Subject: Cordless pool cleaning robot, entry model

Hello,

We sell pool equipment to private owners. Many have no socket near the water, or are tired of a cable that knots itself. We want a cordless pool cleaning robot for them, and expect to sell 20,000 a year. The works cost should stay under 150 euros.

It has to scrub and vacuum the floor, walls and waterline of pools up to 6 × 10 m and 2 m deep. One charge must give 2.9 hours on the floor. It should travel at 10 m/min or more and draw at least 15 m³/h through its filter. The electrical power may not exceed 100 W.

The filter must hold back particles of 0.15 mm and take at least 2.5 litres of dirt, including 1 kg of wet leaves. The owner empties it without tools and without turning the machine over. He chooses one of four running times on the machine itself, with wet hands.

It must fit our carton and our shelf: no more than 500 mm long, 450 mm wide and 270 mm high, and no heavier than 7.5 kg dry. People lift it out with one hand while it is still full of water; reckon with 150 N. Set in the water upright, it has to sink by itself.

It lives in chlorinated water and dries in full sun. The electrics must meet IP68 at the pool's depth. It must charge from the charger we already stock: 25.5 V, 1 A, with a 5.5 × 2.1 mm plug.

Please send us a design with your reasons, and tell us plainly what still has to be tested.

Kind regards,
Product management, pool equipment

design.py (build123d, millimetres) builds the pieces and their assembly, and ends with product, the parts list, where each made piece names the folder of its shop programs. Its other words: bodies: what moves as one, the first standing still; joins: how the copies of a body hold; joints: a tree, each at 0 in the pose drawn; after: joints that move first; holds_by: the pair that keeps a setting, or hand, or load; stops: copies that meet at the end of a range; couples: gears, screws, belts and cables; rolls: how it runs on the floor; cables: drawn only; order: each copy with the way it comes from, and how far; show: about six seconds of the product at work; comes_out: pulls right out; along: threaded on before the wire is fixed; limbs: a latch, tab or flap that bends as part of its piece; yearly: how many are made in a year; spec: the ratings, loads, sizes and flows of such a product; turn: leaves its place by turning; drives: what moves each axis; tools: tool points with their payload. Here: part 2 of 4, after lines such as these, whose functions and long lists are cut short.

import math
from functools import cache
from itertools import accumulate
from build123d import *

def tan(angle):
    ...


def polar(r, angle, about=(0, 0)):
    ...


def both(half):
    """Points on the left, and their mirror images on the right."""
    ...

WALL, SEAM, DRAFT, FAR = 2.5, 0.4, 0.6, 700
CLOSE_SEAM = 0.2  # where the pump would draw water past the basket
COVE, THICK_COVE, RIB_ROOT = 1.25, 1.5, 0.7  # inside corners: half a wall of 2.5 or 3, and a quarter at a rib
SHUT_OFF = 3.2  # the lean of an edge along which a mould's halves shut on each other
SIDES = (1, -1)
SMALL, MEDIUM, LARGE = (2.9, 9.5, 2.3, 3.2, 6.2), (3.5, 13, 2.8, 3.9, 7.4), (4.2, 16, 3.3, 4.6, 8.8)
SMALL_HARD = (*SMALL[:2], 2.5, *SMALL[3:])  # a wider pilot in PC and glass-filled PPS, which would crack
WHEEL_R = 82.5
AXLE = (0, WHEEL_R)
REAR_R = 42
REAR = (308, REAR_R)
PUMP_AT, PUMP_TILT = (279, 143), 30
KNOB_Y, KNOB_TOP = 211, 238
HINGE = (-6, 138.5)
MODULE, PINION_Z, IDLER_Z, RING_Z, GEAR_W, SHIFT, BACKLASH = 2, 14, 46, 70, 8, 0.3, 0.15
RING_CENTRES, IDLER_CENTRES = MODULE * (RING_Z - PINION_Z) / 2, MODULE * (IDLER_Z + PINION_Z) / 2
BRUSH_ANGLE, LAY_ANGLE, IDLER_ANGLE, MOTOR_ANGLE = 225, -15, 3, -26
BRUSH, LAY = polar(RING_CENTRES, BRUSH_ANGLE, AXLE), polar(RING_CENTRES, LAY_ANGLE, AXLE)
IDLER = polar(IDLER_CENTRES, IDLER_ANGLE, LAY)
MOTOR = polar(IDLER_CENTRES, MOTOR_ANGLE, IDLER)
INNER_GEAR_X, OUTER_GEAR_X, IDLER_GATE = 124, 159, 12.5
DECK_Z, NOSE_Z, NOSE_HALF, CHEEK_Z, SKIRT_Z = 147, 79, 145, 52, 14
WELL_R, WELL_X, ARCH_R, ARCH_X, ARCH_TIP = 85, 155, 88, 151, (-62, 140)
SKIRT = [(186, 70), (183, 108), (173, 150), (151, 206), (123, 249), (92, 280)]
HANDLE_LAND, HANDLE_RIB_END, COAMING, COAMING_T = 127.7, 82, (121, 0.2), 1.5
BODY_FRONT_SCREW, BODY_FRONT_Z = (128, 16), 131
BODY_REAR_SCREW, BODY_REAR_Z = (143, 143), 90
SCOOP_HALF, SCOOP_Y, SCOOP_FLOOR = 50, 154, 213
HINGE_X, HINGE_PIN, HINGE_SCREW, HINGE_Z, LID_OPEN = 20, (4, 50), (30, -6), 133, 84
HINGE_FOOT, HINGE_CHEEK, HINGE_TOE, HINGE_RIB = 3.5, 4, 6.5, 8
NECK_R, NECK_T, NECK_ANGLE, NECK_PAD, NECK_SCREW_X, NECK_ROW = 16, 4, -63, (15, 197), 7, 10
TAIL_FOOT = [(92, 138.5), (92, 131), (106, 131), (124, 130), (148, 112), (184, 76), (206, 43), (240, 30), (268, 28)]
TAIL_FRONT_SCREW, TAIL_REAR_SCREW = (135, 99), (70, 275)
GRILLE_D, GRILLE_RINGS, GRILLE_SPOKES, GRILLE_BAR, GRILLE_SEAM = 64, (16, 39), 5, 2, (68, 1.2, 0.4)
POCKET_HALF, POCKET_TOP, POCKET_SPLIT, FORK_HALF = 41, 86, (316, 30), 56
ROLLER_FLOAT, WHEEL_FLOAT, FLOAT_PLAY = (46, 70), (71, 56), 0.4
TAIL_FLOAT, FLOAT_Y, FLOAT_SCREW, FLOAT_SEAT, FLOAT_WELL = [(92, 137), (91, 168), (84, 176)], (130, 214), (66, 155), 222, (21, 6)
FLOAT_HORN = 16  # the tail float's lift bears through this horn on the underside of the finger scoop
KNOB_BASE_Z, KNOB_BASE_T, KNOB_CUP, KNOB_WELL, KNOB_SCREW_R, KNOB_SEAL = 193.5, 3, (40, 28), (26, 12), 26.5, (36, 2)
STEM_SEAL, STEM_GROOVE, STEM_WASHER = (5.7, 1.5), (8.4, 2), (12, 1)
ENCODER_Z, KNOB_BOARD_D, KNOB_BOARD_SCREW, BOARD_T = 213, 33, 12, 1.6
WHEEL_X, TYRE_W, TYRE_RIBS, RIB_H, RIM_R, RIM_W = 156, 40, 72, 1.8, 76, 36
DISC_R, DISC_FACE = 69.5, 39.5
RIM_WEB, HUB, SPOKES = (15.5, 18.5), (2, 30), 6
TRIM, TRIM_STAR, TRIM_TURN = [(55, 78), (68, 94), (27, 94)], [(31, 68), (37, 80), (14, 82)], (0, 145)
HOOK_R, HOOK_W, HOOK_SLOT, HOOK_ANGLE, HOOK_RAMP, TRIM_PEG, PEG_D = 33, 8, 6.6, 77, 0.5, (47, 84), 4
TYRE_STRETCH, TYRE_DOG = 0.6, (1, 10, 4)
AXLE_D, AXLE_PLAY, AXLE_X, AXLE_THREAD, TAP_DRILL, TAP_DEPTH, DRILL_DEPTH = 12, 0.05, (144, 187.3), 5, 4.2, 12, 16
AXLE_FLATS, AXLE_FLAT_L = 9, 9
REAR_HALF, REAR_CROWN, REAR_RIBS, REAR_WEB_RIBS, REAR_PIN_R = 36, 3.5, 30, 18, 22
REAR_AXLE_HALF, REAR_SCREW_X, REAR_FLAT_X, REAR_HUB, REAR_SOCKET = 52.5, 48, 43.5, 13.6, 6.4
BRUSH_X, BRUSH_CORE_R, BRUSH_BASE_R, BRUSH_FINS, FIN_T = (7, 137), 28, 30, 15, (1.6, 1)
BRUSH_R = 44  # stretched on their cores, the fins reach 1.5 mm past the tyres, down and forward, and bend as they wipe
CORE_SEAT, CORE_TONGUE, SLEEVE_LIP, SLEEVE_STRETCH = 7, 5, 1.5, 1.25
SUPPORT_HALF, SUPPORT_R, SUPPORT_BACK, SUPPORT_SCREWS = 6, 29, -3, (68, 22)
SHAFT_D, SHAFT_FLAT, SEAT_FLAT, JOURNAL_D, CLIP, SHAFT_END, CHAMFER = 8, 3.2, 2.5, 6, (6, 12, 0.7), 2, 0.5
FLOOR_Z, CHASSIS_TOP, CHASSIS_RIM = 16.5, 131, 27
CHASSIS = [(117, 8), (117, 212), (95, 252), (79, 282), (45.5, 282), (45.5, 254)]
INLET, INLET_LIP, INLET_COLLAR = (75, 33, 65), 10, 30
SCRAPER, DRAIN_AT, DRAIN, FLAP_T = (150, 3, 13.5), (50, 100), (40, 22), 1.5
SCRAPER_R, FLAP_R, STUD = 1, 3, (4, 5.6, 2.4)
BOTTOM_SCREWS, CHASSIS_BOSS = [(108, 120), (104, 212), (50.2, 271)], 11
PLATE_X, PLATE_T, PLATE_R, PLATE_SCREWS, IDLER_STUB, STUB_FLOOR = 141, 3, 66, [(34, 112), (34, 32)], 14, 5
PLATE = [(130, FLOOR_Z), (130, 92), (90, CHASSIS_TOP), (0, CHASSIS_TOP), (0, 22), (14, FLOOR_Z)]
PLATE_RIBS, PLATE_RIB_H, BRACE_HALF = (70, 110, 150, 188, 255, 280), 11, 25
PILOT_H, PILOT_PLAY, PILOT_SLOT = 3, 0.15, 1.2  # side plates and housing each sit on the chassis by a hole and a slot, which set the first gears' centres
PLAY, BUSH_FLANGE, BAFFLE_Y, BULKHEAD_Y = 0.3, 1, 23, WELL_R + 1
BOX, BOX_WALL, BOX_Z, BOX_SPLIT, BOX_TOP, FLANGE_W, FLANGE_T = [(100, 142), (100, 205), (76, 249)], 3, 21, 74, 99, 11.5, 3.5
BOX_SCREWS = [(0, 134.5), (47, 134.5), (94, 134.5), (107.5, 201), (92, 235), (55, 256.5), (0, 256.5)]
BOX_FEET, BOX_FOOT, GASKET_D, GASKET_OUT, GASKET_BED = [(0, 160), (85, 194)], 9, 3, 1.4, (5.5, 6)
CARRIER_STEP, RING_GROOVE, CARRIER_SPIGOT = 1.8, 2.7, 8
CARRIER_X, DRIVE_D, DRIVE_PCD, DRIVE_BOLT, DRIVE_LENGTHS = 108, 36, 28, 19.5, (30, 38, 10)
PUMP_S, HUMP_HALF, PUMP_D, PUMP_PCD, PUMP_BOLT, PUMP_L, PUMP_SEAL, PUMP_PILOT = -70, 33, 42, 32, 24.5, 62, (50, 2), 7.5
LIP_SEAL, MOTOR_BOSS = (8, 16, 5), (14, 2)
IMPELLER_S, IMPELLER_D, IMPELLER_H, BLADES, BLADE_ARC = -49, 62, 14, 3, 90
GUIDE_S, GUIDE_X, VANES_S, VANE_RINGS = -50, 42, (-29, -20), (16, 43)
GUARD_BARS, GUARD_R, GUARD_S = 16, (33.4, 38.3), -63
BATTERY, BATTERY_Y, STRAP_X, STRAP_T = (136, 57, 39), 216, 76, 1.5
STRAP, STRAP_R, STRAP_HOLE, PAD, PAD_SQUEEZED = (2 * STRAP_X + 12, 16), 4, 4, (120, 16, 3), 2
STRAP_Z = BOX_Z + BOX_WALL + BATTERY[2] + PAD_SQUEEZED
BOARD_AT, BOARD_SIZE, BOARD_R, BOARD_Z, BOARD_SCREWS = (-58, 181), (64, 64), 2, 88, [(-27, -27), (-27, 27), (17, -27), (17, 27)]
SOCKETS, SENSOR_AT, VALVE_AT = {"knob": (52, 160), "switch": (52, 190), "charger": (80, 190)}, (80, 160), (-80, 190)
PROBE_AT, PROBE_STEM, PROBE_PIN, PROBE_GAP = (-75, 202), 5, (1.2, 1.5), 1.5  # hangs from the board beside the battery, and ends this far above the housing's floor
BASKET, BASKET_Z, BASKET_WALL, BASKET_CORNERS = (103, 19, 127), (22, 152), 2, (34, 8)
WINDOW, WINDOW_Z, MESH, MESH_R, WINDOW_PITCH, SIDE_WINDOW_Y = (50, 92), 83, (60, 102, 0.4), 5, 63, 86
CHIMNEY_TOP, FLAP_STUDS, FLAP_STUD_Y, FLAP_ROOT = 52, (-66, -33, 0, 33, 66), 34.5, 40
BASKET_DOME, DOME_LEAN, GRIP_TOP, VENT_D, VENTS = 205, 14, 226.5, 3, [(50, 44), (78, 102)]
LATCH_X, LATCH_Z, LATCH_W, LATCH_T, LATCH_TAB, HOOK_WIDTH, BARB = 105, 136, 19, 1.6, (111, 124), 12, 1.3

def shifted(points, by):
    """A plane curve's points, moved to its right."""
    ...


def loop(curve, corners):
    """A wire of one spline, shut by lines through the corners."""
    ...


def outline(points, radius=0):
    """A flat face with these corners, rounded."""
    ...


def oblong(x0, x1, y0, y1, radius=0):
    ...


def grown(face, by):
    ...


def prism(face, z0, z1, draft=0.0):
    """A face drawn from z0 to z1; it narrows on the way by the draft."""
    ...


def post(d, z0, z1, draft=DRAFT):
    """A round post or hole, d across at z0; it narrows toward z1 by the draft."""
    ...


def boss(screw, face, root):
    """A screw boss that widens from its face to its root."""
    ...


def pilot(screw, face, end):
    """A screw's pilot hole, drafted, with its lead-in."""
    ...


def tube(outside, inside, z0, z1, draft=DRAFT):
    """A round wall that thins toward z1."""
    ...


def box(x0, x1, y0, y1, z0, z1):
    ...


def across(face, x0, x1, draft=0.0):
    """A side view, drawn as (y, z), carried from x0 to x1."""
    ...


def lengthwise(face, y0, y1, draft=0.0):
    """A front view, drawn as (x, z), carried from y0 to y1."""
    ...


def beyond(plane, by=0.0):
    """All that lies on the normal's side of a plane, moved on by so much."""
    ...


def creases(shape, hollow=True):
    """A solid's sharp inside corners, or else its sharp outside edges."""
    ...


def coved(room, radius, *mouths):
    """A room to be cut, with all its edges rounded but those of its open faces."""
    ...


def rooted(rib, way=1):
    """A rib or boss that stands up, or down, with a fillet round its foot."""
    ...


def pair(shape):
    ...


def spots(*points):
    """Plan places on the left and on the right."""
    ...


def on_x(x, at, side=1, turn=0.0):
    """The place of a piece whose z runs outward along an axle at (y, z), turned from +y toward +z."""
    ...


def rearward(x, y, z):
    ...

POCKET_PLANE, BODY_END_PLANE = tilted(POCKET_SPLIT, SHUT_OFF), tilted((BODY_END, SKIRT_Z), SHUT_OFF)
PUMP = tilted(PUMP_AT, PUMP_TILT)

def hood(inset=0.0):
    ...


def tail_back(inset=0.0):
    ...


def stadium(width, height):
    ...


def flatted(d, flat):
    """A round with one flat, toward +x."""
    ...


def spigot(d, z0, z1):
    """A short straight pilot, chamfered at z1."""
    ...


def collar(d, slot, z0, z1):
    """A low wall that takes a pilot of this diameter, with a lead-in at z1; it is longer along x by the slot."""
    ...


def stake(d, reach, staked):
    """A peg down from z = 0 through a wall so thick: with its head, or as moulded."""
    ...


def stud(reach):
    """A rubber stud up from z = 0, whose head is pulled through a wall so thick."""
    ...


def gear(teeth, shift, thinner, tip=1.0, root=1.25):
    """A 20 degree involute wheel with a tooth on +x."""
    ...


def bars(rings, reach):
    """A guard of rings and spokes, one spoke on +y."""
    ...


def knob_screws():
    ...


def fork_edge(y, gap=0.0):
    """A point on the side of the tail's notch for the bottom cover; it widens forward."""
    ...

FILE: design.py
def make_hinge_bracket():
    y, z = HINGE
    cheek, half = HINGE_PIN[0] / 2 + 2, HINGE_SCREW[0] + 5
    with BuildPart() as bracket:
        add(prism(oblong(-half, half, y - HINGE_TOE, y + cheek, 1.5), HINGE_Z - HINGE_FOOT, HINGE_Z, DRAFT))
        add(prism(oblong(1.5 - half, half - 1.5, y - HINGE_TOE, y - cheek), HINGE_Z - HINGE_FOOT, HINGE_Z - HINGE_FOOT - HINGE_RIB, DRAFT))
        add(prism(oblong(-HINGE_X - 0.2, HINGE_X + 0.2, y - 0.2, y + 2 * cheek), HINGE_Z - HINGE_FOOT, HINGE_Z, -DRAFT), mode=Mode.SUBTRACT)
        add(pair(prism(oblong(HINGE_X + PLAY, HINGE_X + PLAY + HINGE_CHEEK, y - cheek + 0.2, y + cheek - 0.2), HINGE_Z, z + cheek, DRAFT)))
        add(on_x(0, HINGE) * post(HINGE_PIN[0] - 0.06, -half, half, 0), mode=Mode.SUBTRACT)
        with spots(HINGE_SCREW):
            add(post(MEDIUM[3], HINGE_Z - HINGE_FOOT, HINGE_Z, 0), mode=Mode.SUBTRACT)
    return bracket.part


def make_float():
    d, length = ROLLER_FLOAT
    with BuildPart() as block:
        add(tube(d, SHAFT_D + 1, FLOAT_PLAY - length / 2, length / 2 - FLOAT_PLAY))
    return block.part


def make_wheel_float():
    d, width = WHEEL_FLOAT
    with BuildPart() as block:
        add(tube(d, REAR_HUB + FLOAT_PLAY, -width / 2, width / 2))
        with spots((REAR_PIN_R, 0)):
            add(post(REAR_SOCKET + 1, -width / 2, width / 2, -DRAFT), mode=Mode.SUBTRACT)
    return block.part


def make_tail_float():
    (front, back), (well, floor) = FLOAT_Y, FLOAT_WELL
    with BuildPart() as block:
        add(lengthwise(outline(both(TAIL_FLOAT), 5), front, back, 1))
        add(lengthwise(oblong(-FLOAT_HORN / 2, FLOAT_HORN / 2, FLOAT_SCREW[1], SCOOP_FLOOR - WALL + 0.2, 2), front, SCOOP_Y, 1))
        add(PUMP * post(98, -140, 0, 0), mode=Mode.SUBTRACT)  # room for the pump's intake
        add(prism(outline(both([(5, KNOB_Y - 25), (6, back)])), 100, 220), mode=Mode.SUBTRACT)  # for the knob's lead
        with Locations(*(rearward(x, FLOAT_SEAT, z) for x, z in both([FLOAT_SCREW]))):
            add(post(well + 8, back - FLOAT_SEAT, floor, 1))
            add([post(well, 0, front - FLOAT_SEAT, -1), post(MEDIUM[4] + 0.8, 0, floor, 1)], mode=Mode.SUBTRACT)
    return block.part


def tyre_dog(play=0.0):
    """One of the dogs that key the tyre to the rim, drafted both ways from the rim's parting."""
    high, long, wide = TYRE_DOG
    face = oblong(RIM_R - 2, RIM_R + high + play, -long / 2 - play, long / 2 + play)
    return [prism(face, RIM_WEB[0], RIM_WEB[0] + way * (wide / 2 + play), 3) for way in SIDES]


def make_rim():
    web, ribs_end = RIM_WEB, DISC_FACE - WALL - 2
    gaps = [gear(RING_Z, SHIFT, -BACKLASH - k * 0.28, 1.25 + k * 0.06, 0.9 - k * 0.06).outer_wire() for k in (1, 0)]
    with BuildPart() as rim:
        add([post(2 * RIM_R, web[0], 0), post(2 * RIM_R, web[0], RIM_W)])
        add(Solid.make_loft([gaps[0], Pos(0, 0, web[0]) * gaps[1]], ruled=True), mode=Mode.SUBTRACT)  # the ring gear, drafted
        add(post(2 * (RIM_R - 3), web[1], RIM_W, -DRAFT), mode=Mode.SUBTRACT)
        add([post(AXLE_D + 8, web[0], HUB[0]), post(AXLE_D + 8, web[1], HUB[1])])
        fillet(creases(rim.part).filter_by(lambda e: e.is_closed), THICK_COVE)
        with PolarLocations(0, SPOKES, HOOK_ANGLE + 30):
            add(prism(oblong(AXLE_D / 2 + 3, RIM_R - 2, -1.1, 1.1), web[1], HUB[1] - 1, DRAFT))
        fillet(creases(rim.part).filter_by_position(Axis.Z, web[1] - 0.1, HUB[1] - 2), RIB_ROOT)
        with PolarLocations(0, SPOKES, HOOK_ANGLE + 30):
            add(prism(oblong(DISC_R - 8, RIM_R - 2, -0.9, 0.9), HUB[1] - 1, ribs_end, DRAFT))
        with PolarLocations(0, SPOKES):
            add(tyre_dog())
        with PolarLocations(0, SPOKES, HOOK_ANGLE):
            add(prism(outline([(42, -16), (60, -25), (60, 25), (42, 16)], 5), *web), mode=Mode.SUBTRACT)
        with PolarLocations(0, 3, HOOK_ANGLE):
            add(box(HOOK_R, HOOK_R + 3.2, -HOOK_SLOT / 2, HOOK_SLOT / 2, *web), mode=Mode.SUBTRACT)
        add(post(AXLE_D + 2, *HUB, 0), mode=Mode.SUBTRACT)
    return rim.part


def make_tyre():
    base, bore = WHEEL_R - RIB_H, RIM_R - TYRE_STRETCH
    with BuildPart() as tyre:
        with BuildSketch(Plane.XZ) as section:
            Polygon((bore, 0), (base, 0), (base, TYRE_W), (DISC_R + 0.3, TYRE_W), (DISC_R + 0.3, RIM_W), (bore, RIM_W), align=None)
            fillet(section.vertices().group_by(Axis.X)[-1].sort_by(Axis.Y)[-1], 1.5)
        revolve(axis=Axis.Z)
        with PolarLocations(0, TYRE_RIBS):
            add(prism(outline([(base - 0.3, -1.9), (WHEEL_R, -0.9), (WHEEL_R, 0.9), (base - 0.3, 1.9)]), 0, TYRE_W - 2))
        with PolarLocations(0, SPOKES):
            add(tyre_dog(0.1), mode=Mode.SUBTRACT)
    return tyre.part


def make_wheel_disc():
    back, catch = DISC_FACE - WALL, RIM_WEB[0]  # the barbs are ramped, so that the disc can be prised off the axle screw
    hook = outline([(HOOK_R + 0.1, catch), (HOOK_R - 0.7, catch - HOOK_RAMP), (HOOK_R + 0.6, catch - 3.5), (HOOK_R + 1.7, catch - 3.5), (HOOK_R + 2.7, back), (HOOK_R + 0.4, back)])
    with BuildPart() as disc:
        add([post(2 * DISC_R, back, DISC_FACE), tube(2 * DISC_R, 2 * DISC_R - 4, back, back - 2)])
        with PolarLocations(0, 3, HOOK_ANGLE):
            add(lengthwise(hook, -HOOK_W / 2, HOOK_W / 2) & prism(oblong(0, 50, -HOOK_W / 2, HOOK_W / 2), back, 0, SHUT_OFF))
            add(box(HOOK_R - 3, HOOK_R + 0.4, -HOOK_W / 2, HOOK_W / 2, back, DISC_FACE), mode=Mode.SUBTRACT)  # the barb's window, under the trim
        with PolarLocations(TRIM_PEG[0], 3, TRIM_PEG[1]):
            add(post(PEG_D + 0.2, back, DISC_FACE, 0), mode=Mode.SUBTRACT)
    return disc.part


def star(corners):
    return outline([polar(r, angle + 120 * k) for k in range(3) for r, angle in corners])


def make_wheel_trim(staked=True):
    with BuildPart() as trim:
        add(prism(star(TRIM), DISC_FACE, DISC_FACE + WALL, 15))
        add(prism(star(TRIM_STAR), DISC_FACE + WALL, DISC_FACE + WALL + 2, 20))
        add(prism(grown(star(TRIM_STAR), -2), DISC_FACE, DISC_FACE + 2, 10), mode=Mode.SUBTRACT)
        with PolarLocations(TRIM_PEG[0], 3, TRIM_PEG[1]):
            add(Pos(0, 0, DISC_FACE) * stake(PEG_D, WALL, staked))
    return trim.part


def make_wheel_axle():
    length = AXLE_X[1] - AXLE_X[0]
    with BuildPart() as axle:
        add(post(AXLE_D - AXLE_PLAY, 0, length, 0))
        chamfer(axle.edges().filter_by(GeomType.CIRCLE), CHAMFER)
        add(pair(box(AXLE_FLATS / 2, AXLE_D, -AXLE_D, AXLE_D, 0, AXLE_FLAT_L)), mode=Mode.SUBTRACT)  # the side plate holds it by these against its screws' torque
        for d, depth in ((TAP_DRILL, DRILL_DEPTH), (AXLE_THREAD, TAP_DEPTH)):
            add([post(d, 0, depth, 0), post(d, length, length - depth, 0)], mode=Mode.SUBTRACT)
    return axle.part


def make_pinion():
    with BuildPart() as pinion:
        add(prism(gear(PINION_Z, SHIFT, BACKLASH), 0, GEAR_W))
        add([tube(20, 12.4, (GEAR_W - WALL) / 2, 0, -DRAFT), tube(20, 12.4, (GEAR_W + WALL) / 2, GEAR_W, -DRAFT)], mode=Mode.SUBTRACT)
        add(prism(flatted(SHAFT_D + 0.1, SEAT_FLAT + 0.05), 0, GEAR_W), mode=Mode.SUBTRACT)
    return pinion.part


def make_idler():
    inside = MODULE * (IDLER_Z - 2.5 - 2 * SHIFT) - 7
    with BuildPart() as idler:
        add(prism(gear(IDLER_Z, -SHIFT, BACKLASH), 0, GEAR_W))
        add(post(MODULE * (IDLER_Z - 1), 0, GEAR_W + 1, -65), mode=Mode.INTERSECT)  # bevels the teeth's ends, which meet the motor's pinion unseen
        add([tube(inside, IDLER_STUB + 6, (GEAR_W - WALL) / 2, 0, -DRAFT), tube(inside, IDLER_STUB + 6, (GEAR_W + WALL) / 2, GEAR_W, -DRAFT)], mode=Mode.SUBTRACT)
        add(prism(oblong(IDLER_STUB / 2 + 2, IDLER_GATE + 1.5, -WALL / 2, WALL / 2), GEAR_W, GEAR_W / 2, -DRAFT))  # takes the gate, clear of the hub's running face
        with PolarLocations(24, 6):
            add(post(16, 0, GEAR_W, 0), mode=Mode.SUBTRACT)
        add(post(IDLER_STUB + 0.3, 0, GEAR_W, 0), mode=Mode.SUBTRACT)
    return idler.part


SEAT = GEAR_W + CLIP[2] + 0.1 + SHAFT_END  # a shaft's flat: pinion, clip and end


def groove(z):
    """An E-clip's groove, from z up."""
    return tube(SHAFT_D + 2, CLIP[0], z, z + CLIP[2] + 0.1, 0)


def flat(z0, z1, at=SEAT_FLAT):
    return box(at, SHAFT_D, -SHAFT_D, SHAFT_D, z0, z1)


LAY_X = (INNER_GEAR_X + GEAR_W - SEAT, OUTER_GEAR_X + SEAT)
BRUSH_SHAFT_X, BRUSH_CLIP_X = (0.5, OUTER_GEAR_X + SEAT), PLATE_X - BUSH_FLANGE - PLAY - CLIP[2] - 0.1


def make_layshaft():
    length = LAY_X[1] - LAY_X[0]
    with BuildPart() as shaft:
        add(post(SHAFT_D, 0, length, 0))
        chamfer(shaft.edges().filter_by(GeomType.CIRCLE), CHAMFER)
        add([groove(SHAFT_END), groove(length - SEAT + GEAR_W), flat(0, SEAT), flat(length - SEAT, length)], mode=Mode.SUBTRACT)
    return shaft.part


def make_brush_shaft():
    start, length = BRUSH_SHAFT_X[0], BRUSH_SHAFT_X[1] - BRUSH_SHAFT_X[0]
    with BuildPart() as shaft:
        add([post(JOURNAL_D, 0, BRUSH_X[0] - start, 0), post(SHAFT_D, BRUSH_X[0] - start, length, 0)])
        ends = shaft.edges().filter_by(GeomType.CIRCLE).sort_by(Axis.Z)
        chamfer([ends[0], ends[-1]], CHAMFER)
        add([groove(BRUSH_CLIP_X - start), groove(length - SEAT + GEAR_W), flat(0, BRUSH_X[1] - start, SHAFT_FLAT), flat(length - SEAT, length)], mode=Mode.SUBTRACT)
    return shaft.part


def make_brush_core():
    """Half a roller: two of these cups are welded mouth to mouth round a float, and each has its own seat on the shaft."""
    half, bore, hub = (BRUSH_X[1] - BRUSH_X[0]) / 2, 2 * (BRUSH_CORE_R - WALL), ROLLER_FLOAT[1] / 2
    end, seat = half - SLEEVE_LIP, flatted(SHAFT_D + 0.08, SHAFT_FLAT + 0.04)
    with BuildPart() as core:
        add(post(2 * BRUSH_CORE_R, 0, end))
        chamfer(core.edges().group_by(Axis.Z)[-1], 1.5)
        add(post(bore, 0, end - WALL, 1), mode=Mode.SUBTRACT)
        add([post(SHAFT_D + 6, end, hub, 1), post(SHAFT_D + 6, end, half, 0)])
        fillet(creases(core.part).group_by(Axis.Z)[0], COVE)
        with PolarLocations(0, 3, 30):  # ribs, whose ends centre the other cup
            add([prism(oblong(bore / 2 - 2, bore / 2 + 0.5, -0.7, 0.7), 0, end - WALL, -DRAFT), prism(oblong(bore / 2 - 2, bore / 2 - 0.1, -0.7, 0.7), 0, -CORE_TONGUE, 2)])
        with PolarLocations(15, 3, 90):
            add(post(9, end - WALL, end, 0), mode=Mode.SUBTRACT)  # lets the core flood
        add([prism(seat, half - CORE_SEAT, to, -DRAFT) for to in (half, hub)], mode=Mode.SUBTRACT)
        add([post(SHAFT_D + 1.6, half, half - 1.6, 45), post(SHAFT_D + 2, hub, hub + 1.6, 45)], mode=Mode.SUBTRACT)
    return core.part


def make_brush_sleeve():
    half, bore = (BRUSH_X[1] - BRUSH_X[0]) / 2, 2 * (BRUSH_CORE_R - SLEEVE_STRETCH)
    with BuildPart() as sleeve:
        with BuildSketch(Plane.XY.offset(-half)):
            Circle(BRUSH_BASE_R)
            with PolarLocations(0, BRUSH_FINS):
                Polygon((BRUSH_BASE_R - 1, -FIN_T[0] / 2), (BRUSH_R, -FIN_T[1] / 2), (BRUSH_R, FIN_T[1] / 2), (BRUSH_BASE_R - 1, FIN_T[0] / 2), align=None)
        extrude(amount=2 * half)
        add([post(bore, SLEEVE_LIP - half, half, 0), post(bore + 3, half, half - 3, 30)], mode=Mode.SUBTRACT)
        add(post(bore - 6, -half, half, 0), mode=Mode.SUBTRACT)  # leaves a lip that stops on the core's end
    return sleeve.part


def make_brush_support():
    y, z = BRUSH
    web = outline([(y - 21, 76), (y - 17, z - 26), (SUPPORT_BACK, z - 26), (SUPPORT_BACK, 76)])
    side = lambda inset, x0, x1: across(grown(web, -inset), x0, x1, DRAFT) + on_x(0, BRUSH) * post(2 * (SUPPORT_R - inset), x0, x1)
    sleeves = [Pos(0, 0, at) * lengthwise(Face(Wire.make_circle(SUPPORT_HALF - 0.3)), -80, 0) for at in SUPPORT_SCREWS]
    with BuildPart() as pocket:
        add(side(WALL, SUPPORT_HALF, WALL / 2))
        add([*sleeves, on_x(0, BRUSH) * post(JOURNAL_D + 5, 0, SUPPORT_HALF + 1)], mode=Mode.SUBTRACT)
    with BuildPart() as support:
        add(pair(side(0, 0, SUPPORT_HALF)))
        add([half for hollow in pocket.solids() for half in pair(hollow)], mode=Mode.SUBTRACT)
        add(on_x(0, BRUSH) * post(JOURNAL_D + 0.25, -SUPPORT_HALF, SUPPORT_HALF, 0), mode=Mode.SUBTRACT)
        with Locations(*(Plane((0, SUPPORT_BACK, at), (1, 0, 0), (0, -1, 0)) for at in SUPPORT_SCREWS)):
            add([post(MEDIUM[3], 0, WALL, 0), post(7, WALL, 70, -DRAFT)], mode=Mode.SUBTRACT)
    return support.part


def make_rear_wheel_half():
    crown = lambda r, z0, z1: Edge.make_three_point_arc(*((r - REAR_CROWN * (z / REAR_HALF) ** 2 - z * tan(DRAFT), 0, z) for z in (z0, (z0 + z1) / 2, z1)))
    band = lambda r, z1: Solid.revolve(Face(Wire([edge := crown(r, 0, z1), *Wire.make_polygon([edge @ 1, (0, 0, z1), (0, 0, 0), edge @ 0], close=False).edges()])), 360, Axis.Z)
    web = REAR_HALF - 5
    with BuildPart() as half:
        add(band(REAR_R, REAR_HALF))
        with PolarLocations(0, REAR_RIBS):
            add(prism(outline([(REAR_R + 2, -3.4), (REAR_R + 2, 3.4), (REAR_R - 8, 1.2), (REAR_R - 8, -1.2)]), 0, REAR_HALF, -DRAFT), mode=Mode.SUBTRACT)
        add(band(REAR_R - 1.1, REAR_HALF))
        add([band(REAR_R - 3.6, web - WALL), post(2 * (REAR_R - REAR_CROWN - 3.6), web, REAR_HALF, -DRAFT)], mode=Mode.SUBTRACT)
        add([post(REAR_HUB, web, 0), post(REAR_HUB, web, REAR_HALF + 4.5)])
        with PolarLocations(0, REAR_WEB_RIBS, 180 / REAR_WEB_RIBS):
            add(prism(oblong(14, REAR_R - REAR_CROWN - 3, -0.8, 0.8), web, REAR_HALF - 0.5, DRAFT))
        with Locations((REAR_PIN_R, 0)):  # a pin and a socket join the two halves
            add([post(3.9, web - 1, 0), post(3.06, 0, -6, 0)])
        with Locations((-REAR_PIN_R, 0)):
            add(post(REAR_SOCKET, 0, web - 1, -DRAFT))
            add(post(3, 0, web - WALL, 0), mode=Mode.SUBTRACT)
        with PolarLocations(10.5, 2, 90):
            add(post(4, web - WALL, web, 0), mode=Mode.SUBTRACT)  # lets the wheel flood
        add([post(SHAFT_D + 0.3, web, 0, -DRAFT), post(SHAFT_D + 0.3, web, REAR_HALF + 4.5, -DRAFT)], mode=Mode.SUBTRACT)
    return half.part


def make_rear_axle():
    with BuildPart() as axle:
        add(post(SHAFT_D, -REAR_AXLE_HALF, REAR_AXLE_HALF, 0))
        chamfer(axle.edges().filter_by(GeomType.CIRCLE), CHAMFER)
        for side in SIDES:
            add(box(0, SHAFT_D, -SHAFT_D, SHAFT_D, *sorted((side * REAR_FLAT_X, side * REAR_AXLE_HALF))), mode=Mode.SUBTRACT)
            add(Pos(0, 0, side * REAR_SCREW_X) * (Plane.YZ * post(MEDIUM[3], -SHAFT_D, SHAFT_D, 0)), mode=Mode.SUBTRACT)
    return axle.part


BEARING_END = OUTER_GEAR_X - PLAY - BUSH_FLANGE - PLATE_X  # the side plate's bosses, from its inner face
GEAR_FACE = INNER_GEAR_X + GEAR_W + PLAY - PLATE_X

@cache
def side_plate():
    """Drawn as (y, z), its own z running outward."""
    web, low, high, well = outline(PLATE), FLOOR_Z + 0.3, CHASSIS_TOP - 0.3, WELL_X - PLATE_X
    bulkhead = across(outline([(low, 0), (low + 0.2, well + 1.9), (high - 8, well + 0.6), (high - 0.2, well - 2.5), (high, 0)]), 0, 100)
    rim, crest = PLATE_T + 5, PLATE_T + PLATE_RIB_H
    brace = across(outline([(low + 1, 0), (low + 1, rim - 1), (LAY[1] - BRACE_HALF, crest), (LAY[1] + BRACE_HALF, crest), (high - 1, rim - 1), (high - 1, 0)]), 0, 100)
    slab = lambda inset, z0, z1: prism(grown(web, -inset), z0, z1, 1) + Pos(*AXLE) * post(2 * (PLATE_R - inset), z0, z1, 1)
    stub, axle_end = INNER_GEAR_X - PLAY - PLATE_X, WHEEL_X + HUB[0] - BUSH_FLANGE - PLAY - PLATE_X
    ribs = [Rot(0, 0, 60 * k + 30) * prism(oblong(AXLE_D / 2 - 0.05, AXLE_D, -0.8, 0.8), PLATE_T, axle_end - 1, DRAFT) for k in range(6)]
    cheeks = pair(prism(oblong(AXLE_FLATS / 2 + 0.05, AXLE_D, -AXLE_D, AXLE_D), PLATE_T, PLATE_T + AXLE_FLAT_L - 0.5, DRAFT))
    axle_seat = post(AXLE_D + 0.5, PLATE_T, axle_end, -1) - ribs - cheeks  # six crush ribs centre the axle, and two cheeks take its flats
    to_idler = (Vector(IDLER) - Vector(PLATE_SCREWS[0])).get_signed_angle(Vector(1, 0))
    with BuildPart() as plate:
        add(slab(0, 0, PLATE_T + 5))
        add(slab(WALL, PLATE_T + 5, PLATE_T), mode=Mode.SUBTRACT)
        fillet(creases(plate.part).group_by(Axis.Z)[0], COVE)
        add(rooted(prism(oblong(BULKHEAD_Y, BULKHEAD_Y + 2, 0, 140), PLATE_T, 20, DRAFT)) & bulkhead)  # shuts the wheel well
        add(rooted(prism(oblong(LAY[0] - 1, LAY[0] + 1, 0, 140), PLATE_T, 20, DRAFT)) & brace)  # keeps the layshaft square when the drive jams
        with Locations(AXLE):
            add(rooted(post(AXLE_D + 7, PLATE_T, axle_end)))
            for angles, reach in (((LAY_ANGLE, BRUSH_ANGLE), RING_CENTRES - 7), (PLATE_RIBS, PLATE_R - 1)):
                add([Rot(0, 0, angle) * rooted(prism(oblong(8, reach, -1, 1), PLATE_T, PLATE_T + PLATE_RIB_H, DRAFT)) for angle in angles])
            add([axle_seat, post(AXLE_THREAD + 0.5, 0, PLATE_T, 0)], mode=Mode.SUBTRACT)
        with Locations(BRUSH, LAY):
            add(rooted(post(SHAFT_D + 7.6, PLATE_T, BEARING_END)))
        with Locations(LAY):
            add(rooted(post(SHAFT_D + 7.6, 0, GEAR_FACE + BUSH_FLANGE), -1))
        with Locations(BRUSH, LAY):
            add(post(SHAFT_D + 2, GEAR_FACE, BEARING_END, 0), mode=Mode.SUBTRACT)
        with Locations(IDLER):
            add([rooted(post(IDLER_STUB + 5, 0, GEAR_FACE), -1), post(IDLER_STUB + 0.1, GEAR_FACE, stub), spigot(IDLER_STUB - 0.1, stub, stub - PILOT_H)])
            add(post(MEDIUM[4] + 1, stub, stub - PILOT_H, 0), mode=Mode.SUBTRACT)
            add([post(IDLER_STUB - 0.5, PLATE_T, GEAR_FACE + WALL), post(IDLER_STUB - 5, GEAR_FACE + WALL, stub + STUB_FLOOR), post(MEDIUM[3], stub, 0, 0)], mode=Mode.SUBTRACT)
        with Locations(*PLATE_SCREWS):
            add(post(LARGE[3], 0, PLATE_T, 0), mode=Mode.SUBTRACT)
        add(Pos(*PLATE_SCREWS[0]) * Rot(0, 0, to_idler) * collar(LARGE[4], PILOT_SLOT, 0, -PILOT_H))
    return plate.part


def make_side_plate_left():
    return side_plate()


def make_side_plate_right():
    with BuildPart() as plate:
        add(side_plate())
        mirror(about=Plane.XY, mode=Mode.REPLACE)
    return plate.part


DRAIN_FLAP = (-DRAIN[0] / 2 - 4, DRAIN[0] / 2 + 4, -DRAIN[1] / 2 - 13, DRAIN[1] / 2 + 4)
INLET_FLAP = (-INLET[0] - 2, INLET[0] + 2, FLAP_STUD_Y - 5, INLET[2] + 4)


def drain_studs():
    return [(way * (DRAIN[0] / 2 - 6), -DRAIN[1] / 2 - 7) for way in SIDES]


NOTCH_Z = HINGE[1] - NECK_R + 2


def chassis_room():
    """The tub's inside, the cut that lowers its rear, and the notch for the hinge."""
    lowered = across(outline([(134, CHASSIS_RIM), (320, CHASSIS_RIM), (320, 140), (122, 140)]), -160, 160)
    notch = across(outline([(-4, NOTCH_Z), (15, NOTCH_Z), (15, 140), (-6, 140)]), -30, 30)
    notch &= lengthwise(outline(both([(HINGE_X + 0.7, NOTCH_Z), (HINGE_X + 0.7 + (140 - NOTCH_Z) * tan(SHUT_OFF), 140)])), -10, 20)
    tub = prism(grown(outline(both(CHASSIS), 5), -WALL), FLOOR_Z + WALL, CHASSIS_TOP + 1, -1)
    return [coved(tub, COVE, tub.faces().sort_by(Axis.Z)[-1]), lowered, notch]


def make_chassis():
    plan, floor = outline(both(CHASSIS), 5), FLOOR_Z + WALL
    half, front, rear = INLET
    slot, groove_y = oblong(-half, half, front, rear, 3), rear + WALL
    groove, (wall_x, wall_y) = oblong(-SCRAPER[0] / 2, SCRAPER[0] / 2, groove_y, groove_y + SCRAPER[1] - 0.5), CHASSIS[0]
    with BuildPart() as chassis:
        add(prism(plan, FLOOR_Z, CHASSIS_TOP, -1))
        add(prism(oblong(-PLATE_X, PLATE_X, COAMING[1] - 1.2, TAIL_FRONT_SCREW[1] + 8, 3), CHASSIS_TOP - WALL, CHASSIS_TOP))
        add(pair(across(oblong(BAFFLE_Y, BAFFLE_Y + WALL, FLOOR_Z, CHASSIS_TOP - 1), wall_x, PLATE_X, DRAFT)))  # shuts the gear gallery
        with Locations(*(on_x(0, at, side) for at in PLATE_SCREWS for side in SIDES)):
            add(boss(LARGE, PLATE_X, wall_x))
        with Locations(*(on_x(0, IDLER, side) for side in SIDES)):
            add([boss(MEDIUM, INNER_GEAR_X - PLAY, wall_x), collar(IDLER_STUB - 0.1, 0, wall_x, INNER_GEAR_X - PLAY)])
        with Locations(*(Plane((0, 0, z), (1, 0, 0), (0, 1, 0)) for z in SUPPORT_SCREWS)):
            add(boss(MEDIUM, SUPPORT_BACK, wall_y + 1))
        add(prism(oblong(-half - WALL, half + WALL, front - WALL, groove_y + SCRAPER[1] + 2, 3), FLOOR_Z, INLET_LIP, DRAFT))
        fillet(creases(chassis.part), COVE)
        add(chassis_room(), mode=Mode.SUBTRACT)
        add(prism(grown(slot, WALL), floor, INLET_COLLAR, DRAFT))
        fillet(creases(chassis.part).group_by(Axis.Z)[0], COVE)
        add([prism(slot, FLOOR_Z, INLET_COLLAR, -DRAFT), prism(slot, FLOOR_Z, INLET_LIP, -5)], mode=Mode.SUBTRACT)
        add([prism(groove, FLOOR_Z, INLET_LIP, -DRAFT), prism(groove, INLET_LIP + 1.2, INLET_LIP, -30)], mode=Mode.SUBTRACT)
        with spots((88, 85)):  # the basket's rests
            add(prism(oblong(-1, 1, -30, 30), floor, BASKET_Z[0], DRAFT))
        with spots(DRAIN_AT):
            with GridLocations(DRAIN[0] / 2 + 1, 0, 2, 1):
                add(prism(oblong(1 - DRAIN[0] / 4, DRAIN[0] / 4 - 1, -DRAIN[1] / 2, DRAIN[1] / 2, 2), FLOOR_Z, floor), mode=Mode.SUBTRACT)
            with Locations(*drain_studs()):
                add(post(STUD[0] + 0.1, FLOOR_Z, floor, 0), mode=Mode.SUBTRACT)
        add([Pos(*at) * collar(BOX_FOOT, slot, floor, BOX_Z - 0.2) for at, slot in zip(both(BOX_FEET[1:]), (0, PILOT_SLOT))])
        with spots(*BOX_FEET):
            add(post(LARGE[3], FLOOR_Z, floor, 0), mode=Mode.SUBTRACT)
        with spots(*BOTTOM_SCREWS, TAIL_REAR_SCREW):
            add(post(MEDIUM[4], floor, FLOOR_Z + CHASSIS_BOSS))
            add(pilot(MEDIUM, FLOOR_Z, FLOOR_Z + CHASSIS_BOSS), mode=Mode.SUBTRACT)
        with spots(TAIL_FRONT_SCREW):
            add(post(MEDIUM[4], CHASSIS_TOP - WALL, CHASSIS_TOP - CHASSIS_BOSS))
            add(pilot(MEDIUM, CHASSIS_TOP, CHASSIS_TOP - CHASSIS_BOSS), mode=Mode.SUBTRACT)
        with spots(BODY_FRONT_SCREW):
            add(post(MEDIUM[3], CHASSIS_TOP - WALL, CHASSIS_TOP, 0), mode=Mode.SUBTRACT)
        with Locations(*(on_x(0, at, side) for at in PLATE_SCREWS for side in SIDES)):
            add(pilot(LARGE, PLATE_X, wall_x + 1), mode=Mode.SUBTRACT)
        with Locations(*(on_x(0, IDLER, side) for side in SIDES)):
            add(pilot(MEDIUM, INNER_GEAR_X - PLAY, wall_x - 3), mode=Mode.SUBTRACT)
        with Locations(*(Plane((0, 0, z), (1, 0, 0), (0, 1, 0)) for z in SUPPORT_SCREWS)):
            add(pilot(MEDIUM, SUPPORT_BACK, wall_y + 0.3), mode=Mode.SUBTRACT)
    return chassis.part


def wheel_house(grow=0.0):
    """The room for the rear wheel and its axle."""
    y, z = REAR
    r, low = POCKET_TOP - z + 1.5 + grow, SKIRT_Z - (not grow)
    side = (Face(Wire.make_circle(r, Plane((y, z, 0)))) & oblong(200, 400, z, 200)).face() + outline([(y - r - 0.5, low), (360, low), (y + r, z), (y - r, z)])
    house = across(side.face(), -60, 60) & prism(oblong(-POCKET_HALF - 0.7 - grow, POCKET_HALF + 0.7 + grow, 200, 335), low, 100, DRAFT)
    house = coved(house, COVE + grow, house.faces().sort_by(Axis.Z)[0], house.faces().sort_by(Axis.Y)[-1])
    half = FORK_HALF - SEAM - WALL + grow
    fork = across((outline([(y - 6 - grow, low), (330, low), (330, z + grow), (y - 5.5 - grow, z + grow)]) + Face(Wire.make_circle(SHAFT_D / 2 + grow, Plane((y, z, 0))))).face(), -60, 60)
    return house + (fork & prism(oblong(-half, half, 200, 400), low, 60, DRAFT / 1.1))


def make_bottom_cover():
    inner = CHASSIS[0][0] - 17
    edge, well, foot = shifted(SKIRT, -WALL - CLOSE_SEAM - 0.1), WELL_R + 3, TAIL_FOOT[-1][0] - SEAM
    flank = Face(loop(edge[::-1], [(edge[0][0], 0), (-FAR, 0), (-FAR, 320), (edge[-1][0], 320)]))
    plan = outline(both([fork_edge(REAR[0] - 7, SEAM), fork_edge(foot, SEAM), (200, foot), (200, well), (WELL_X, well), (WELL_X, BAFFLE_Y), (inner, BAFFLE_Y), (inner - 2, 206), (72, 244)]))
    left, right = pair(prism(flank, SKIRT_Z, FLOOR_Z))
    tower = BODY_REAR_Z
    with BuildPart() as cover:
        add([prism(plan, SKIRT_Z, FLOOR_Z) & left & right, wheel_house(WALL)])
        with spots(BODY_REAR_SCREW):
            add(post(16, FLOOR_Z, tower))
        fillet(creases(cover.part).filter_by_position(Axis.Z, FLOOR_Z - 0.1, FLOOR_Z + 0.1).filter_by_position(Axis.Y, 0, REAR[0] - 20), COVE)
        with spots(BODY_REAR_SCREW):
            add([post(11, SKIRT_Z, tower - WALL), post(LARGE[3], tower - 3, tower, 0)], mode=Mode.SUBTRACT)
        with spots((REAR_SCREW_X, REAR[0])):
            add(post(MEDIUM[4], REAR[1], REAR[1] + 14))
        add(pair(prism(oblong(POCKET_HALF + 1, REAR_SCREW_X, REAR[0] - 2.6, REAR[0] + 2.6), REAR[1], REAR[1] + 14, DRAFT)))
        add([wheel_house(), beyond(POCKET_PLANE, -SEAM)], mode=Mode.SUBTRACT)
        with spots((REAR_SCREW_X, REAR[0])):
            add(pilot(MEDIUM, REAR[1], REAR[1] + 14), mode=Mode.SUBTRACT)
        with spots(*BOTTOM_SCREWS):
            add(post(MEDIUM[3], SKIRT_Z, FLOOR_Z, 0), mode=Mode.SUBTRACT)
    return cover.part


def make_scraper():
    with BuildPart() as lip:
        with BuildSketch():
            RectangleRounded(SCRAPER[0], SCRAPER[2], SCRAPER_R)
        extrude(amount=SCRAPER[1])
    return lip.part


def make_drain_flap():
    with BuildPart() as flap:
        with BuildSketch():
            add(oblong(*DRAIN_FLAP, FLAP_R))
        extrude(amount=FLAP_T)
        with Locations(*((x, y, FLAP_T) for x, y in drain_studs())):
            add(stud(WALL))
    return flap.part


def box_plan(grow=0.0):
    """The housing's wall at the split, or a line that runs round it."""
    return grown(outline(both(BOX), 5), grow) if grow <= 0 else Face(outline(both(BOX), 5).outer_wire().offset_2d(grow))


def corners(half):
    return [(u * half, v * half) for u in SIDES for v in SIDES]


def motor_neck():
    """The neck that takes a seal carrier: what is added, and what is bored. The O-ring enters by a 20 degree cone, wider than itself."""
    face, root, reach = CARRIER_X, CARRIER_X - 11, DRIVE_BOLT * math.sqrt(2)
    solid = [post(DRIVE_D + 12, face, root, -DRAFT), *(Pos(*at) * boss(SMALL, face, root) for at in corners(DRIVE_BOLT))]
    solid += [Rot(0, 0, 45 * way) * prism(oblong(-reach, reach, -2.5, 2.5), face, root, -DRAFT) for way in SIDES]
    bored = [post(DRIVE_D + 4, root - 3, face, -DRAFT), post(DRIVE_D + 7.2, face - CARRIER_STEP - RING_GROOVE, face, 0), post(DRIVE_D + 8.4, face, face - 2, 20)]
    return solid, bored + [Pos(*at) * pilot(SMALL, face, face - 7.8) for at in corners(DRIVE_BOLT)]


def gussets(z0, z1):
    """A rib from each of the flange's screw bosses to the wall."""
    wall = box_plan().outer_wire()
    ways = {at: wall.closest_points(Vertex(*at, 0))[0] - Vector(at) for at in both(BOX_SCREWS)}
    return [Plane(at, way, (0, 0, 1)) * prism(oblong(0, way.length + 2, -1.2, 1.2), z0, z1, DRAFT) for at, way in ways.items()]


def housing_room():
    """The inside of the housing's tub."""
    plan = grown(outline(both(BOX)), -BOX_WALL)
    room = prism(plan.fillet_2d(BOX_WALL, plan.vertices()), BOX_SPLIT, BOX_Z + BOX_WALL, 1)
    return coved(room, THICK_COVE, room.faces().sort_by(Axis.Z)[-1])


def make_motor_housing():
    solid, bored = motor_neck()
    necks, flange_z, floor = [on_x(0, MOTOR, side) for side in SIDES], BOX_SPLIT - 4, BOX_Z + BOX_WALL
    bed, deep = GASKET_BED
    over_necks = lengthwise(oblong(-FAR, FAR, 0, FAR), MOTOR[0] - DRIVE_BOLT - 5, MOTOR[0] + DRIVE_BOLT + 5)
    with BuildPart() as groove:
        add(prism(box_plan(GASKET_OUT + 1.9) - box_plan(GASKET_OUT - 1.9), BOX_SPLIT, BOX_SPLIT - 0.8 * GASKET_D))
        fillet(groove.edges().group_by(Axis.Z)[0], 0.6)
    with BuildPart() as tub:
        add([prism(box_plan(), BOX_SPLIT, BOX_Z, 1), prism(box_plan(FLANGE_W), BOX_SPLIT, flange_z, 1)])
        fillet(tub.edges().group_by(Axis.Z)[0], BOX_WALL)
        add((prism(box_plan(bed), BOX_SPLIT, BOX_SPLIT - deep, 1) - over_necks).solids())  # 3.6 mm of wall under the groove
        fillet(creases(tub.part).group_by(Axis.Z)[0], THICK_COVE)
        add(gussets(flange_z, flange_z - 6.5))
        with Locations(*((0, MOTOR[0] + k * DRIVE_BOLT) for k in (-1, 0, 1))):  # over the necks, ribs carry the flange instead
            add(pair(across(oblong(-1.2, 1.2, flange_z - 3.5, flange_z + 0.5), BOX[0][0] - 1, CARRIER_X - 0.5, DRAFT)))
        with Locations(*necks):
            add(solid)
        with Locations(*{*both(BOX_SCREWS)}):
            add(post(MEDIUM[4], flange_z, flange_z - 7))
        add(housing_room(), mode=Mode.SUBTRACT)
        add(groove.part, mode=Mode.SUBTRACT)
        with spots(*BOX_FEET):
            add([post(LARGE[4], floor, BOX_Z + 15), spigot(BOX_FOOT, BOX_Z, FLOOR_Z + WALL)])
            add(pilot(LARGE, FLOOR_Z + WALL, BOX_Z + 12.5), mode=Mode.SUBTRACT)
        with spots((STRAP_X, BATTERY_Y)):
            add(boss(MEDIUM, STRAP_Z, floor))
            add([pilot(MEDIUM, STRAP_Z, STRAP_Z - 13), post(4.2, BOX_Z, STRAP_Z - 13 - BOX_WALL)], mode=Mode.SUBTRACT)
        with spots((BATTERY[0] / 2 + 1.3, BATTERY_Y - 16)):  # the battery's cradle
            add(prism(oblong(-1, 1, -10, 10), floor, floor + 8, DRAFT))
        add(prism(oblong(-22, 22, BATTERY_Y - BATTERY[1] / 2 - 2.2, BATTERY_Y - BATTERY[1] / 2 - 0.2), floor, floor + 8, DRAFT))
        with Locations(*necks):
            add(bored, mode=Mode.SUBTRACT)
        with Locations(*{*both(BOX_SCREWS)}):
            add(pilot(MEDIUM, BOX_SPLIT, flange_z - 7), mode=Mode.SUBTRACT)
    return tub.part


def make_housing_gasket():
    path = box_plan(GASKET_OUT).outer_wire()
    with BuildPart() as gasket:
        with BuildSketch(Plane(path @ 0, z_dir=path % 0)):
            Circle(GASKET_D / 2)
        sweep(path=path)
    return gasket.part


def cover_dome(inset=0.0):
    """The cover above its flange: low at the sides, humped over the pump motor, and cut off square to the pump."""
    section = grown(outline(both([(120, 60), (120, BOX_TOP), (HUMP_HALF + 0.35, BOX_TOP), (HUMP_HALF - 0.5, 150)])), -inset)
    if not inset:
        section = section.fillet_2d(THICK_COVE, section.vertices().group_by(Axis.Y)[1].sort_by(Axis.X)[1:3])
    dome = prism(box_plan(-inset), BOX_SPLIT, 150, 1) & lengthwise(section, 100, 260) & PUMP * box(-200, 200, inset - 31, 200, -200, PUMP_S - inset)
    return coved(dome, THICK_COVE, dome.faces().sort_by(Axis.Z)[0]) if inset else dome


def board_screws():
    return [(BOARD_AT[0] + x, BOARD_AT[1] + y) for x, y in BOARD_SCREWS]


def pump_screws():
    return [PUMP.location * Pos(*at, PUMP_S) for at in corners(PUMP_BOLT)]


def make_housing_cover(drilled=True):
    deep = PUMP_PILOT + 2.5
    lug = outline([(2.8, 0), (2.8, -deep), (-2.8, -deep), (-2.8 - deep / tan(PUMP_TILT - 1), 0)])  # its back rises plumb to the wall
    with BuildPart() as room:
        add(cover_dome(BOX_WALL))
        with Locations(*pump_screws()):
            add(across(lug, -2.8, 2.8), mode=Mode.SUBTRACT)
    with BuildPart() as cover:
        add([prism(box_plan(FLANGE_W), BOX_SPLIT, BOX_SPLIT + FLANGE_T, 1), cover_dome()])
        fillet(creases(cover.part), THICK_COVE)
        add(room.part, mode=Mode.SUBTRACT)
        with Locations(*board_screws()):
            add(boss(SMALL, BOARD_Z, BOX_TOP - BOX_WALL + 0.5))
            add(pilot(SMALL, BOARD_Z, BOARD_Z + 8.6), mode=Mode.SUBTRACT)
        add(PUMP * post(PUMP_D + 4.3, PUMP_S - BOX_WALL - 1, PUMP_S + 1, 0), mode=Mode.SUBTRACT)
        add([place * post(SMALL[2], 0, -PUMP_PILOT, 0) for place in pump_screws() if drilled], mode=Mode.SUBTRACT)
        with Locations(*{*both(BOX_SCREWS)}):
            add(post(MEDIUM[3], BOX_SPLIT, BOX_SPLIT + FLANGE_T, 0), mode=Mode.SUBTRACT)
        with Locations(*SOCKETS.values(), SENSOR_AT, VALVE_AT):
            add(post(12.2, BOX_TOP - BOX_WALL, BOX_TOP, 0), mode=Mode.SUBTRACT)  # for threads M12 x 1.5
    return cover.part


CARRIER_T, PUMP_SPIGOT = 3, 6
SEALS_TOP = CARRIER_T + 2 * LIP_SEAL[2] + 0.3


def carrier(d, pcd, bolt, plan, reach):
    """Carries a motor on z = 0 and two lip seals on its shaft; a spigot of this reach centres it."""
    with BuildPart() as part:
        add([prism(plan, 0, CARRIER_T, 1), tube(d + 4, d + 0.4, 0, -reach, 1), post(LIP_SEAL[1] + 5, SEALS_TOP, 1, -1)])
        chamfer(part.edges().group_by(Axis.Z)[0].sort_by(SortBy.RADIUS)[-1], 0.5)
        add([post(MOTOR_BOSS[0] + 0.1, 0, CARRIER_T, -1), post(LIP_SEAL[1], SEALS_TOP, CARRIER_T, DRAFT), post(LIP_SEAL[1] + 0.8, SEALS_TOP, SEALS_TOP - 0.8, 30)], mode=Mode.SUBTRACT)
        with Locations(*corners(bolt)):
            add(post(SMALL[3], 0, CARRIER_T, 0), mode=Mode.SUBTRACT)
        with PolarLocations(pcd / 2, 4):
            add(post(3.2, 0, CARRIER_T, 0), mode=Mode.SUBTRACT)
    return part.part


def make_seal_carrier():
    edge = DRIVE_BOLT + 4
    with BuildPart() as part:
        add(carrier(DRIVE_D, DRIVE_PCD, DRIVE_BOLT, oblong(-edge, edge, -edge, edge, 4), CARRIER_SPIGOT))
        add(tube(DRIVE_D + 7, DRIVE_D + 2, 0, -CARRIER_STEP, 0))  # pushes the O-ring past the neck's lead-in
    return part.part


def make_pump_motor_cover():
    """Of a plastic that bears both the motor's heat and chlorine."""
    edge, (bore, cord), top = PUMP_BOLT + 4.5, PUMP_SEAL, GUIDE_S - PUMP_S
    plan = outline(both([(edge, -edge), (edge, -7), (GUIDE_X + 5, -5), (GUIDE_X + 5, 5), (edge, 7), (edge, edge)]), 3)
    with BuildPart() as cover:
        add(carrier(PUMP_D, PUMP_PCD, PUMP_BOLT, plan, PUMP_SPIGOT))
        add(tube(2 * edge - 1, bore - 4, CARRIER_T, CARRIER_T + cord, 1))  # keeps the wall's thickness over the groove
        with spots((GUIDE_X, 0)):
            add(post(SMALL[4], top, CARRIER_T, -DRAFT))
            add(pilot(SMALL_HARD, top, top - SMALL[1]), mode=Mode.SUBTRACT)
        add(pair(prism(oblong(edge - 2, GUIDE_X - 2, -1, 1), CARRIER_T, CARRIER_T + 3, 1)))
        add(tube(bore + 2 * cord + 1.4, bore - 0.4, 0, 0.78 * cord, 5), mode=Mode.SUBTRACT)
    return cover.part


def blade(low, high, wider=0.0, lean=0.0):
    """One blade of the impeller's left-handed screw, from low to high about its middle; turning anticlockwise it throws the water toward +z."""
    rise, steps = IMPELLER_H - 2.4, 6
    tip, step = IMPELLER_D / 2 + wider, low * tan(lean) / steps
    section = lambda y: Wire.make_polygon([(9, y, low), (tip, y, low), (tip, 0, high), (9, 0, high)])
    return Solid.make_loft([Pos(0, 0, 1.2 + rise * k / steps) * Rot(0, 0, -BLADE_ARC * k / steps) * section(k * step) for k in range(steps + 1)])


def make_impeller():
    with BuildPart() as impeller:
        add(post(20, 0, IMPELLER_H, 1))
        with PolarLocations(0, BLADES):
            add([blade(-1.1, 1.1), blade(-20, 0, 2, SHUT_OFF) & post(20.8, IMPELLER_H, 0, 1)])  # under each blade the hub is drafted the other way
        add([tube(16, 12, 0, IMPELLER_H - 2.5, 1), post(14, 0, 3.6, 0)], mode=Mode.SUBTRACT)
        add([prism(flatted(SHAFT_D + 0.04, SHAFT_FLAT + 0.02), 0, IMPELLER_H - 2.5), post(4.3, 0, IMPELLER_H, 0)], mode=Mode.SUBTRACT)
    return impeller.part


def make_flow_deflector():
    with BuildPart() as guide:
        add([post(GRILLE_D + 7.6, GUIDE_S, 20, 1), prism(stadium(10, 2 * GUIDE_X + 10).rotate(Axis.Z, 90), GUIDE_S, GUIDE_S + WALL)])
        add(post(2 * GUARD_R[1] + 0.6, GUIDE_S, GUIDE_S + WALL, 1))
        with PolarLocations(0, GUARD_BARS):  # keep fingers out of the intake
            add(prism(oblong(*GUARD_R, -1.5, 1.5), GUIDE_S, GUARD_S, 1))
        add([post(GRILLE_D, VANES_S[0], GUIDE_S, -1), post(GRILLE_D, VANES_S[0], 20, -1), post(GRILLE_D + 2.4, GUIDE_S, GUIDE_S + 2, 30)], mode=Mode.SUBTRACT)
        add(prism(bars(VANE_RINGS, GRILLE_D / 2 + 1), *VANES_S, 1))
        with spots((GUIDE_X, 0)):
            add(post(SMALL[3], GUIDE_S, GUIDE_S + WALL, 0), mode=Mode.SUBTRACT)
        add(PUMP.location.inverse() * (hood(WALL + 0.6) + tail_back(WALL + 0.6)), mode=Mode.INTERSECT)
    return guide.part


def make_battery_strap():
    with BuildPart() as strap:
        with BuildSketch():
            RectangleRounded(*STRAP, STRAP_R)
            with spots((STRAP_X, 0)):
                Circle(STRAP_HOLE / 2, mode=Mode.SUBTRACT)
        extrude(amount=STRAP_T)
    return strap.part


def make_battery_pad():
    with BuildPart() as pad:
        with BuildSketch():
            RectangleRounded(*PAD[:2], STRAP_R)
        extrude(amount=PAD[2])
    return pad.part


def make_main_board():
    with BuildPart() as board:
        with BuildSketch():
            RectangleRounded(*BOARD_SIZE, BOARD_R)
            with Locations(*((x, -y) for x, y in BOARD_SCREWS)):
                Circle(SMALL[3] / 2, mode=Mode.SUBTRACT)
            with Locations(*((PROBE_AT[0] - BOARD_AT[0] + way * PROBE_PIN[1], BOARD_AT[1] - PROBE_AT[1]) for way in SIDES)):
                Circle(PROBE_PIN[0] / 2 + 0.1, mode=Mode.SUBTRACT)
        extrude(amount=BOARD_T)
    return board.part


def basket_plan(grow=0.0, radii=BASKET_CORNERS):
    half, front, rear = BASKET
    face = oblong(-half, half, front, rear)
    face = face.fillet_2d(radii[0], face.vertices().group_by(Axis.Y)[0])
    return grown(face.fillet_2d(radii[1], face.vertices().group_by(Axis.Y)[-1]), grow)


def dome_plan(grow=0.0):
    return basket_plan(grow - 5.5, (58, 23))


def basket_windows():
    """The middle of each window on the wall's inner face, z pointing into the basket."""
    half, front, rear = BASKET
    inward = BASKET_WALL + (BASKET_Z[1] - WINDOW_Z) * tan(1)
    places = [((k * WINDOW_PITCH, rear - inward), 270) for k in (-1, 0, 1)] + [((k * WINDOW_PITCH / 2, front + inward), 90) for k in SIDES]
    places += [((half - inward, SIDE_WINDOW_Y), 180), ((inward - half, SIDE_WINDOW_Y), 0)]
    return [Plane((*at, WINDOW_Z), (*polar(1, way + 90), 0), (*polar(1, way), tan(1))).location for at, way in places]


def latch_wide(section, width):
    return lengthwise(section, SIDE_WINDOW_Y - width / 2, SIDE_WINDOW_Y + width / 2)


def latch_tapered(section, width):
    """A part of the lid's latch, so wide at the hook; it narrows from the rim down."""
    top = BASKET_Z[1]
    half = lambda z: width / 2 + (min(z, top) - LATCH_Z) * tan(SHUT_OFF)
    sides = Pos(SIDE_WINDOW_Y, 0) * outline(both([(half(z), z) for z in (LATCH_TAB[1] - 1, top, top + 5)]))
    return latch_wide(section, 2 * width) & across(sides, 0, 200)


def make_basket():
    half, front, rear = INLET
    foot, top = BASKET_Z
    lug = outline([(BASKET[0] - 1, LATCH_Z + 0.2), (LATCH_X - 0.3, LATCH_Z + 0.2), (LATCH_X - 0.3, LATCH_Z + 1.4), (BASKET[0] - 1, LATCH_Z + 6.4)])
    chimney = oblong(-half - WALL - 0.4, half + WALL + 0.4, front - WALL - 0.4, rear + WALL + 0.4, 5)
    with BuildPart() as basket:
        add(prism(basket_plan(), top, foot, 1))
        add(prism(basket_plan(-BASKET_WALL), top, foot + BASKET_WALL, 1), mode=Mode.SUBTRACT)
        add(prism(grown(chimney, BASKET_WALL), foot, CHIMNEY_TOP, 1))
        add([prism(chimney, foot, CHIMNEY_TOP - BASKET_WALL, 1), prism(oblong(2 - half, half - 2, FLAP_ROOT, rear, 3), CHIMNEY_TOP - 3, CHIMNEY_TOP)], mode=Mode.SUBTRACT)
        with Locations(*((x, FLAP_STUD_Y) for x in FLAP_STUDS)):
            add(post(STUD[0] + 0.1, CHIMNEY_TOP - BASKET_WALL, CHIMNEY_TOP, 0), mode=Mode.SUBTRACT)
        with Locations(*basket_windows()):
            add(prism(oblong(-WINDOW[0] / 2, WINDOW[0] / 2, -WINDOW[1] / 2, WINDOW[1] / 2, 4), 0, -3, -5), mode=Mode.SUBTRACT)
            add(prism(oblong(-MESH[0] / 2, MESH[0] / 2, -MESH[1] / 2, MESH[1] / 2, MESH_R), 0.2, -MESH[2]), mode=Mode.SUBTRACT)
        add(pair(latch_wide(lug, HOOK_WIDTH)))
    return basket.part


def make_basket_lid():
    top, rim, (tab_x, tab_z), outer = BASKET_Z[1], BASKET_Z[1] + BASKET_WALL, LATCH_TAB, LATCH_X + LATCH_T
    knee, barb = LATCH_Z - 5, LATCH_X - 0.3 - BARB
    arm = outline([(BASKET[0] - 1, top), (LATCH_X - 0.2, top), (LATCH_X, knee), (tab_x - LATCH_T, tab_z), (tab_x + 0.4, tab_z), (outer, knee + 0.6), (outer - 0.25, rim), (BASKET[0] - 1, rim)])
    hook = outline([(LATCH_X + 0.5, LATCH_Z), (barb, LATCH_Z), (barb, LATCH_Z - 1), (LATCH_X, knee), (LATCH_X + 0.5, knee)])
    window = outline([(barb, LATCH_Z), (LATCH_X, LATCH_Z), (LATCH_X + 0.2, rim), (barb - (rim - LATCH_Z) * tan(SHUT_OFF), rim)])
    grip = outline(both([(45, BASKET_DOME), (36, GRIP_TOP)]))
    with BuildPart() as lid:
        add([prism(basket_plan(), top, rim), prism(basket_plan(-BASKET_WALL - 0.3), top, top - 3, 2), prism(dome_plan(), rim, BASKET_DOME, DOME_LEAN)])
        add([prism(basket_plan(-BASKET_WALL - 1.9), top - 3, top, 2), prism(dome_plan(-1.5), top, BASKET_DOME - BASKET_WALL, DOME_LEAN)], mode=Mode.SUBTRACT)
        add([*pair(latch_tapered(arm, LATCH_W)), *pair(latch_tapered(hook, HOOK_WIDTH))])  # a finger under the tab frees the hook with 5 N
        add(pair(latch_tapered(window, HOOK_WIDTH)), mode=Mode.SUBTRACT)
        add(lengthwise(grip, SIDE_WINDOW_Y - 2, SIDE_WINDOW_Y + 2) & prism(oblong(-50, 50, SIDE_WINDOW_Y - 1.2, SIDE_WINDOW_Y + 1.2), BASKET_DOME, GRIP_TOP + 3, DRAFT))
        with spots(*VENTS):  # the dome's air leaves in 3 seconds; wet mesh would hold it back
            add(post(VENT_D, BASKET_DOME - BASKET_WALL, BASKET_DOME, 0), mode=Mode.SUBTRACT)
    return lid.part


def make_filter_mesh():
    with BuildPart() as mesh:  # woven polyester, 120 micron, drawn without its openings
        with BuildSketch():
            RectangleRounded(*MESH[:2], MESH_R)
        extrude(amount=MESH[2])
    return mesh.part


def make_inlet_flap():
    with BuildPart() as flap:
        with BuildSketch():
            add(oblong(*INLET_FLAP, FLAP_R))
        extrude(amount=FLAP_T)
        with Locations(*((x, FLAP_STUD_Y) for x in FLAP_STUDS)):
            add(Rot(180, 0, 0) * stud(BASKET_WALL))
    return flap.part


KNOB_BOARD_Z = ENCODER_Z - 6.5 - BOARD_T
KNOB_CUP_Z = KNOB_BASE_Z + KNOB_BASE_T

ENCODER_BODY, ENCODER_BUSH, ENCODER_SHAFT = (12, 13.2, 6.5), (7, 7), (6, 20, 1.5, 7)
STEM_WASHER_Z = ENCODER_Z + ENCODER_BUSH[1]
STEM_GROOVE_Z = STEM_WASHER_Z + STEM_WASHER[1] + 0.1


def knob_flange(z0, z1):
    return post(2 * KNOB_SCREW_R + 9, z0, z1, 0) - [Pos(*at) * post(MEDIUM[3], z0, z1, 0) for at in knob_screws()]
